Subject: 96 tip comb for our bead-extraction instrument

Hello,

Our instrument purifies nucleic acids with magnetic beads in deep-well plates. We need a single-use 96 tip comb: the cover that keeps liquid off the 96 magnet rods, carries the beads from plate to plate and stirs the wells. We expect to use 2,000,000 a year, at no more than €0.80 each.

The comb must cover the plate outline, 127.76 × 85.48 mm (ANSI/SLAS 1), without overhanging it. The wells are on a 9 mm pitch, 8.2 mm square at the mouth, 42 mm deep, and hold 2.2 ml. The tips must reach the floors without 0.9 ml of sample running over, and lift out with at most 20 µl hanging from each. None may leak.

The rods are 4 mm thick and flat-ended, and stop where they touch. Beside their last 10 mm, at most 0.5 mm of material may stand between rod and sample.

The holder is fixed. Its flat seat covers the plate outline and has four pockets, 55.5 mm either side of the middle, open towards the long edges. Each is 3 mm wide and 5 mm deep, with its inner wall 38.1 mm from the long centreline, walls leaning in 5° and a 0.5 mm chamfer at the mouth. At each pocket a latch finger, 2.5 mm wide and 1.5 mm thick, closes inwards to about 41 mm from that centreline. Its lifting edge is 0.55 mm above the seat, and its spring gives 1.5 N closed, 3 N open. The holder presses down with 25 N at most while the tips stand in a plate. A stuck comb may be pulled with 10 N. Keep it under 50 g.

Operators load it by hand and must not be able to load it wrongly. It meets lysis buffer, ethanol, isopropanol and DMSO, storage at -80 °C and steps at 100 °C.

Your labware works can mould, blow, thermoform, extrude, machine, weld and pack clean, with suppliers for film, rubber and metal parts.

Regards

## Design

**What the plate, the rods and the holder leave open**

The plate fixes the pitch and the outline. The holder fixes where it grips. Between them I can choose the tips' shape, the plate that joins them and whatever enters the pockets.

Three loads matter. The holder presses the comb onto the well floors while its latches open. A stuck comb may be pulled with 10 N, or 2.5 N at each latch. In a normal run the comb carries little more than its own weight and the drag of the liquid.

**One piece or ninety-seven**

Closed tubes welded into a plate would allow a stiff plate and thin tubes. But €0.80 over 96 tips is 0.83 cent for each tube, its joint and its leak check, and every joint is a possible leak. That loses.

Thermoforming also gives one piece. Each tip has 9 × 9 = 81 mm² of sheet and needs about 860 mm² of surface. An average wall of 0.4 mm would therefore take a sheet over 4 mm thick, and the closed end, where the magnet works, would stretch thinnest.

I choose one injection moulding: a flat flange with 96 blind sleeves on one side and four clips on the other. All of it can leave the mould in one straight pull.

The material is medical-grade polypropylene. It stands the alcohols, DMSO and the salts and detergents usual in lysis buffer, melts well above 100 °C and flows into thin walls. Polycarbonate is stiffer, but DMSO attacks it.

**A sleeve between a 4 mm rod and a full well**

The sleeve is 43.5 mm long below the flange, so with its point on a 42 mm floor the flange stands 1.5 mm clear of the plate.

The outside is 5.4 mm at the tip's shoulder and 6.3 mm under the root flare. In the well it displaces about 27 mm² × 42 mm = 1.13 ml, which leaves 1.07 ml for sample. A straight 7 mm sleeve would be stiffer but would leave only 0.58 ml.

The bore is 4.6 mm at the rim of its floor, so the rod has 0.3 mm a side. That leaves a wall of 0.4 mm. With the same outside, a 0.6 mm wall would leave the rod 0.1 mm a side, too little for 96 bores moulded at once.

The outside tapers at 0.75° a side and the bore at 0.5°. The wall therefore grows to 0.55 mm under the flare and about 0.65 mm near the flange, and the melt runs from thick to thin all the way to the tip.

**A point that lets go of the drop**

The tip is a shallow cone that ends in a small steeper point, 1.8 mm wide at its base and 0.5 mm at its end. Surface tension of water round a 0.5 mm edge holds at most π × 0.5 mm × 0.072 N/m = 0.11 mN, about 12 µl. A 1.8 mm flat could hold over 40 µl.

The end can't shrink much further. If only the four corner tips take the latching force of 17 N worked out below, each 0.5 mm flat carries 4.3 N, or 22 MPa. Polypropylene yields at about 30 MPa. At the holder's full 25 N it would be 32 MPa, and those four ends could flatten to about 0.52 mm, which adds under 1 µl to the drop.

**The flare at the root**

Over its first 7 mm the sleeve widens in a curve to a nominal 7.5 mm at the flange. At the well's mouth it is about 7.1 mm wide, so the comb can wander 0.56 mm a side in the plate. Without the flare that would be about 0.9 mm, more than the latches can catch towards a long edge.

The bore widens with it and ends in a 0.5 mm lead-in, 7.5 mm across at the open face (the face against the holder). A rod 1.7 mm aside still finds its way in.

**Clips for latches that already have springs**

The fingers give way, so the clips needn't. Each clip is a stubby post, 2.8 mm wide and 4.3 mm tall, with a barb that points outward. Its heel and flanks have the pocket's 5° taper. They leave 0.1 mm a side at the flanks and 0.14 mm at the heel. Over the 111 mm between clips that allows 0.2 mm of error. Polypropylene's shrinkage can scatter by as much, so trial mouldings must show whether the flanks need to be slimmer.

The finger is thicker than the space under its lifting edge, so it needs room in the flange itself. A notch 3.6 mm wide and 3 mm deep goes right through the flange under each barb. Its flared mouth catches a finger almost 1 mm aside along the edge, which covers the 0.56 mm of wander that way.

The notch also saves a slide in the mould, because cavity steel reaches through it to form the barb's shoulder. A closed loop in place of the barb would be stronger, but it needs a post on each side of the 2.5 mm finger, and a 3 mm pocket leaves only 0.25 mm for each.

The shoulder slopes by 12°, so the closing finger wedges the flange up against the seat. A level shoulder would leave the moulding's scatter as play. At 2.5 N the slope pushes the finger out with 2.5 × tan 12° = 0.5 N, less than its 1.5 N spring.

The ramp stands about 38° from the direction of travel. With friction of 0.3, four open latches need 12 N × tan(38° + 17°) = 17 N. At 50° they would need 28 N, more than the holder has.

With 2.5 N at the barb's end, 3.6 mm from the middle of a stem 1.6 mm thick, the stress is about 8 MPa.

**A thin flange, knowingly**

The flange is 127.76 × 85.48 × 1.5 mm. It is thicker than the sleeves, so it can feed them. At 3 mm it would be much stiffer, but would add about 10 g, pass the 50 g limit and cool more slowly. The plate stays limp, and the seat holds it flat against a push but not a pull.

The clips are placed symmetrically, so the comb works either way round and needs no key.

**Four cavities and one straight pull**

I estimate a 37 s cycle, to be proved. Two cavities would need 10,300 hours a year, more than a year has. Four need about 5,140.

The tool is a hot-runner mould parted on the open face, with no slides. Polished core pins form the bores; at 44 mm long and 4.6 mm at the end they stay under ten diameters. A stripper plate pushes on the open face, so no ejector marks a wetted surface.

Six gates, three on each long edge, each feed a block of 4 × 4 sleeves. The furthest sleeve is then 41 mm from its gate; with one gate in the middle of a long edge it would be 89 mm.

**From mould to bag**

There are no bought parts and nothing is joined. The comb is moulded, stripped from its cores, trimmed of its gate tabs and cooled flat. Cameras check tips, clips and flatness, every comb is leak-tested, and samples go on a 96-pin gauge. Then it is bagged.

**Check against the brief**

- Price: not costed. One moulding, no slides and no assembly serve it.
- 2,000,000 a year: to be tested; it rests on the 37 s cycle.
- Outline: met only at nominal size. Length and width are the plate's, 127.76 × 85.48 mm, with the barbs inside the edge. Any scatter upwards overhangs, so the buyer must be asked how much smaller the comb may be. The corners are rounded to the standard's 3.18 mm; with a radius of 1.2 mm each would stand out by about 0.8 mm.
- Reach: met, 43.5 mm for a 42 mm well.
- 0.9 ml of sample: met, with room for 1.07 ml.
- Hanging drop, 20 µl: to be tested; about 12 µl by the sum above.
- No leaks: to be tested on every comb.
- Material beside the rod, 0.5 mm: 0.40 to 0.45 mm as drawn; to be tested, since a core pin that shifts by over 0.05 mm can break the limit. If it does, the outside needs less taper there.
- Rods to the floors: to be tested. A bore may be 0.175 mm off, the tips may splay by an estimated 0.12 mm, and the play in the pockets adds up to 0.17 mm on the diagonal. Together that exceeds the 0.3 mm of clearance by up to 0.17 mm, before any error in the head. Such a rod rubs and leads its sleeve aside. At an estimated 1 N/mm or less, that takes under 0.2 N.
- Press-on force, 25 N: to be tested; about 17 N at a friction of 0.3 with the comb centred. A friction of 0.5 would take all 25 N, and so could a comb 0.5 mm off towards a long edge, where the fingers meet the clips' rounded noses before the ramps. The plate allows 0.56 mm, so before release the noses need a smaller radius and the ramps more length; the pockets have 0.7 mm of depth left.
- Pull of 10 N: about 8 MPa if the clips share it evenly, or 16 MPa if the 0.25 mm notch root doubles it, against a yield of about 30 MPa. One clip alone would pass that, so the sharing has to be worked out. If the sleeves are what sticks, the flange may dish by an estimated 5 mm; to be tested, and thickened if a clip comes free.
- Mass under 50 g: met, 42 g.
- Loading: met once the tips are in the wells, as either way round is right. With its tips up the comb can't enter them, but nothing stops it being laid on top of the plate, so there the need is missed. Before release the comb, its pack or the instrument's loading opening must get a guard against that, to be tested with operators. Which of the three can bar it has to be worked out with the buyer. The model below has no such guard.
- Liquids: met by the material.
- Temperature: to be tested. Polypropylene is brittle at -80 °C, so the comb must warm up before it is handled, and thin tips soften at 100 °C.

design.py (build123d, millimetres) builds the pieces and their assembly, and ends with product, the parts list, where each made piece names the folder of its shop programs. Its other words: order: each copy with the way it comes from, and how far; yearly: how many are made in a year; spec: the ratings, loads, sizes and flows of such a product; tolerances: datums, sizes and fits that matter, by piece.

FILE: design.py
from math import atan, radians, tan

from build123d import *


# Grid: ANSI/SLAS 4 well positions, shared by the deep-well plate and the magnet head
PITCH = 9
COLUMNS, ROWS = 12, 8

# Flange: covers the ANSI/SLAS 1 plate footprint
LENGTH, WIDTH = 127.76, 85.48
FLANGE = 1.5
CORNER_R = 3.18
EDGE_DRAFT = 2

# Sleeve: reaches the floor of a 2.2 ml well, 8.2 square and 42 deep
WELL_DEPTH = 42  # of the plate
SLEEVE_H = 43.5  # flange to point
SLEEVE_D = 5.4  # at the shoulder of the tip
SLEEVE_DRAFT = 0.75
FLARE_D, FLARE_H = 7.5, 7
TIP_H = 2  # shoulder to point
ROOT_BLEND = 0.3
SHOULDER_BLEND = 0.4
POINT_D, POINT_H, POINT_END_D = 1.8, 0.9, 0.5

# Bore: takes a magnet rod of 4 mm with 0.3 a side at the floor and 0.6 under the flare
WALL = 0.4
BORE_DRAFT = 0.5
FLOOR_DROP = 0.3  # shoulder to the rim of the floor
MOUTH_D = 6.5
LEAD_IN = 0.5

# Clip: a pocket in the machine's holder takes its heel and flanks, and so centres the comb. A sprung latch, 2.5 wide,
# rides over the ramp, drops into the notch and wedges the open face, out to its corners, against the holder.
# The latch gives way, and opens to let the comb go. Holder to the machine maker's own sizes
LATCH_BITE = 1.8  # over half the notch's depth, so that no push from the side frees a barb
CLIP_X = 55.5
CLIP_W, CLIP_H = 2.8, 4.3
CLIP_DRAFT = 5  # also the angle at which the mould shuts off in the notch
STEM = 1.5
BARB_GAP = 0.3  # open face to the barb's shoulder, at the stem
BARB_ANGLE = 12  # of the shoulder: a wedge that locks itself and takes up the moulding's scatter
BARB_LAND = 0.8  # shoulder to ramp
RAMP_ANGLE = 40
CREST_R, NOSE_R, CLIP_EDGE_R = 2, 1, 0.7
CLIP_ROOT_R = 0.25
NOTCH_W, NOTCH_DEPTH = 3.6, 3
NOTCH_LEAD_IN = 0.6  # catches a latch that stands 1 aside

# Heights from the flange's open face, and places that follow from the angles
SLOPE, BORE_SLOPE = tan(radians(SLEEVE_DRAFT)), tan(radians(BORE_DRAFT))
CLIP_SLOPE, BARB_SLOPE, RAMP_SLOPE = (tan(radians(angle)) for angle in (CLIP_DRAFT, BARB_ANGLE, RAMP_ANGLE))
FLARE_Z = FLANGE + FLARE_H
POINT_Z = FLANGE + SLEEVE_H
SHOULDER_Z = POINT_Z - TIP_H
FLOOR_Z = SHOULDER_Z - FLOOR_DROP
CREST_Z = -BARB_GAP - NOTCH_DEPTH * BARB_SLOPE - BARB_LAND
HEEL_Y = -NOTCH_DEPTH - STEM  # from the flange's edge
TIP_R = SLEEVE_D / 2
FLOOR_R = TIP_R - WALL
WAIST_R = TIP_R + (SHOULDER_Z - FLARE_Z) * SLOPE
FOOT_R = FLARE_D / 2 + 2 * ROOT_BLEND  # the sleeve's patch of the flange
FLARE_LEAD = Vector(SLOPE, -1) * FLARE_H / 2  # the flare leaves the taper along this tangent

GRID = GridLocations(PITCH, PITCH, COLUMNS, ROWS).locations
# Two clips on each long edge, each with its own +Y outward
CLIP_PLACES = [Rot(0, 0, turn) * Pos(x, WIDTH / 2) for turn in (0, 180) for x in (-CLIP_X, CLIP_X)]


def blend(before, corner, after, size):
    """The curve that rounds a corner of a section, from size before it to size after it."""
    start, end = (corner + (toward - corner).normalized() * size for toward in (before, after))
    return Bezier(start, corner, end)


def sleeve():
    """One sleeve before it is bored: root, flare, taper, rounded shoulder, cone and drip point."""
    foot, root, waist = Vector(FOOT_R, FLANGE), Vector(FLARE_D / 2, FLANGE), Vector(WAIST_R, FLARE_Z)
    shoulder, point = Vector(TIP_R, SHOULDER_Z), Vector(POINT_D / 2, POINT_Z - POINT_H)
    with BuildPart() as part:
        with BuildSketch(Plane.XZ):
            with BuildLine():
                root_blend = blend(foot, root, waist + FLARE_LEAD, ROOT_BLEND)
                TangentArc(waist, root_blend @ 1, tangent=FLARE_LEAD)
                shoulder_blend = blend(waist, shoulder, point, SHOULDER_BLEND)
                Line(waist, shoulder_blend @ 0)
                Polyline(shoulder_blend @ 1, point, (POINT_END_D / 2, POINT_Z), (0, POINT_Z),
                         (0, 0), (FOOT_R, 0), foot, root_blend @ 0)
            make_face()
        revolve(axis=Axis.Z)
    return part.part


def bore():
    """The room for one rod. It widens less than the outside, so that the melt runs from thick to thin all the way to the tip."""
    waist, mouth = Vector(FLOOR_R + (FLOOR_Z - FLARE_Z) * BORE_SLOPE, FLARE_Z), Vector(MOUTH_D / 2, LEAD_IN)
    with BuildPart() as part:
        with BuildSketch(Plane.XZ):
            with BuildLine():
                TangentArc(waist, mouth, tangent=(BORE_SLOPE, -1))
                Polyline(waist, (FLOOR_R, FLOOR_Z), (0, POINT_Z - POINT_H),
                         (0, 0), (MOUTH_D / 2 + LEAD_IN, 0), mouth)
            make_face()
        revolve(axis=Axis.Z)
    return part.part


def clip():
    """Heel, nose and ramp at the flange's edge, rounded into the open face, before the notch frees the barb."""
    with BuildPart() as part:
        with BuildSketch(Plane.YZ) as side:
            Polygon((0, 0), (HEEL_Y, 0), (HEEL_Y + CLIP_H * CLIP_SLOPE, -CLIP_H), (-(CLIP_H + CREST_Z) * RAMP_SLOPE, -CLIP_H),
                    (CREST_Z * CLIP_SLOPE, CREST_Z), align=None)
            fillet(side.vertices().sort_by(Axis.Y)[2], CREST_R)
            fillet(side.vertices().sort_by(Axis.Y)[:2], NOSE_R)
        extrude(amount=CLIP_W / 2, both=True)
        draft(part.faces().filter_by(Axis.X), -Plane.XY, CLIP_DRAFT)
        flanks, root = part.faces().sort_by(Axis.X), part.faces().sort_by(Axis.Z)[-1]
        fillet(flanks[0].edges() + flanks[-1].edges() - root.edges(), CLIP_EDGE_R)
        Box(PITCH, 2 * PITCH, FLANGE, align=(Align.CENTER, Align.CENTER, Align.MIN))
        fillet(part.faces().filter_by(Axis.Z).sort_by(Axis.Z)[1].inner_wires()[0].edges(), CLIP_ROOT_R)
        split(bisect_by=Plane.XY, keep=Keep.BOTTOM)
    return part.part


def notch():
    """The cut through the flange's edge, with a lead-in at its mouth, down to the barb's sloping shoulder."""
    side, mouth = NOTCH_W / 2, NOTCH_W / 2 + 2 * NOTCH_LEAD_IN
    with BuildPart() as part:
        with BuildSketch(Plane.XY.offset(FLANGE)):
            Polygon((0, -NOTCH_DEPTH), (side, -NOTCH_DEPTH), (side, -NOTCH_LEAD_IN), (mouth, NOTCH_LEAD_IN),
                    (mouth, NOTCH_DEPTH), (0, NOTCH_DEPTH), align=None)
            mirror(about=Plane.YZ)
        extrude(amount=-CLIP_H)
        draft(part.faces().filter_by(Axis.Z, reverse=True), -Plane.XY.offset(FLANGE), CLIP_DRAFT)
        split(bisect_by=Plane((0, -NOTCH_DEPTH, -BARB_GAP), z_dir=(0, BARB_SLOPE, 1)))
        fillet(part.faces().sort_by(Axis.Z)[0].edges().sort_by(Axis.Y)[0], CLIP_ROOT_R)
    return part.part


def flange():
    """The bare plate, drafted from its open face."""
    with BuildPart() as part:
        with BuildSketch():
            RectangleRounded(LENGTH, WIDTH, CORNER_R)
        extrude(amount=FLANGE, taper=EDGE_DRAFT)
    return part.part


def make_tip_comb():
    """Origin: the middle of the flange's open face. The sleeves point to +Z, the clips to -Z."""
    with BuildPart() as bored_sleeve:
        add(sleeve())
        add(bore(), mode=Mode.SUBTRACT)
    with BuildPart() as comb:
        add(flange())
        with Locations(*CLIP_PLACES):
            add(clip())
            add(notch(), mode=Mode.SUBTRACT)
        with Locations(*GRID):
            Hole(FOOT_R)
            add(bored_sleeve.part)
    return comb.part


if __name__ == "__main__":
    tip_comb = make_tip_comb()
    assembly = Compound(children=[
        Location((0, 0, CLIP_H)) * tip_comb,  # Tip comb-1
    ])

COMB = "Tip comb-1"
GRAMS = 42
WEIGHT = round(GRAMS * 9.81e-3, 2)
EDGE_GRIP = [0, -WIDTH / 2, CLIP_H + FLANGE / 2]
CORNERS = [(x * PITCH * (COLUMNS - 1) / 2, y * PITCH * (ROWS - 1) / 2) for x in (-1, 1) for y in (-1, 1)]

# The four latches together: their springs shut and open, in N, and their friction on the clips
LATCHES_SHUT, LATCHES_OPEN, FRICTION = 6, 12, 0.3
RAMP_GAIN = tan(radians(RAMP_ANGLE) + atan(FRICTION))
RAMP_RUN = LATCH_BITE / RAMP_SLOPE
BITE_Y = LATCH_BITE - WIDTH / 2
BITE_Z = -BARB_GAP - (NOTCH_DEPTH - LATCH_BITE) * BARB_SLOPE
HOME = RAMP_RUN + BITE_Z - CREST_Z  # first touch to the open face on the holder


def on_clips(x, y, z):
    """One point of a clip, on each of the four."""
    return [list((place * Pos(x, y, z)).position) for place in CLIP_PLACES]


def act(name, mate, curve, by=(), source="worked", at=EDGE_GRIP):
    """One routine move: the force in N against the travel in mm."""
    curve = [[round(travel, 2), round(force, 2)] for travel, force in curve]
    return {"act": name, "mate": mate, "from": 0, "to": curve[-1][0], "grip": COMB, "at": at,
            "by": list(by), "curve": curve, "source": source}


HEELS = on_clips(0, HEEL_Y + CLIP_H / 2 * CLIP_SLOPE, -CLIP_H / 2)
FLANKS = on_clips((CLIP_W - CLIP_H * CLIP_SLOPE) / 2, -NOTCH_DEPTH, -CLIP_H / 2)

product = {
    "name": "96 tip comb for a deep-well magnet head",
    "yearly": 2000000,
    "pieces": {"Tip comb": {"folder": "tip_comb", "material": "PP medical", "finish": "#f4f4f7 translucent plastic"}},
    "order": [{"put": [COMB]}],
    # The corner sleeves are measured; all 96 pass a pin gauge to their floors and a leak test, with no wall under 0.3
    "tolerances": {"Tip comb": {
        "datums": [[0, 0, 0], HEELS[0], FLANKS[0]],
        "features": [
            *({"at": [x, y, FLOOR_Z - 1], "size": [0, 0.1], "position": 0.35} for x, y in CORNERS),
            *({"at": [x, y, POINT_Z], "place": 0.25} for x, y in CORNERS),
            *({"at": at, "place": 0.175} for at in on_clips(0, -LATCH_BITE, BITE_Z)),
            *({"at": at, "place": 0.2} for at in HEELS[1:]),
            {"at": [0, 0, FLANGE], "place": 0.25},
        ],
    }},
    "spec": {
        "size": [LENGTH, WIDTH, CLIP_H + POINT_Z],
        "grams": GRAMS,
        # The comb has no wells of its own: its sleeves and bores stand on the wells' positions
        "mates": [[COMB, "wells 96"], [COMB, "pitch 9"]],
        "wetted": [COMB],
        "meets": ["water", "ethanol", "isopropanol", "DMSO"],
        "range_c": [-80, 100],  # cold in store only; hot at the tips, in a heated well
        # One clip's share of a 10 N pull-off at the flange's edges; in a run the limp flange carries only the sleeves and their drag
        "loads": [{"on": COMB, "newtons": 2.5, "way": [0, 0, -1], "at": [CLIP_X, BITE_Y, CLIP_H + BITE_Z]}],
        # In use the tips point down, and the machine moves its holder and rods onto the comb; here all is given on the comb as drawn
        "acts": [
            act("lift", "bench", [[0, WEIGHT], [50, WEIGHT]]),
            act("part two combs packed tips between tips", "tip comb", [[0, WEIGHT], [SLEEVE_H, WEIGHT]]),
            act("lower into the pickup plate", "deep-well plate", [[0, -WEIGHT], [WELL_DEPTH - 0.5, -WEIGHT], [WELL_DEPTH, 2]],
                ["the tips landing on the well floors"]),
            act("holder latches on", "comb holder",
                [[0, 0], [0.1, LATCHES_SHUT * RAMP_GAIN], [RAMP_RUN - 0.2, LATCHES_OPEN * RAMP_GAIN], [RAMP_RUN + 0.2, LATCHES_OPEN * FRICTION],
                 [RAMP_RUN + BARB_LAND, LATCHES_OPEN * FRICTION], [RAMP_RUN + BARB_LAND + 0.05, -2], [HOME, 0], [HOME + 0.2, 15]],
                ["the holder's sprung latches on the four ramps"], "estimated", at=[CLIP_X, BITE_Y, CLIP_H + CREST_Z - RAMP_RUN]),
            act("rods go in", "magnet head", [[0, 0], [FLOOR_Z - 0.5, 0.1], [FLOOR_Z, 0.5]], ["the rods touching the floors"], "estimated"),
            act("rods come out", "magnet head", [[0, 0.1], [FLOOR_Z, 0]], ["air drawn in past the rods"], "estimated"),
            act("holder lets go", "comb holder", [[0, -WEIGHT], [CLIP_H, -WEIGHT]], ["the latches, held open by the machine"]),
            act("lift out of the plate", "deep-well plate", [[0, WEIGHT], [WELL_DEPTH, WEIGHT]]),
        ],
    },
}
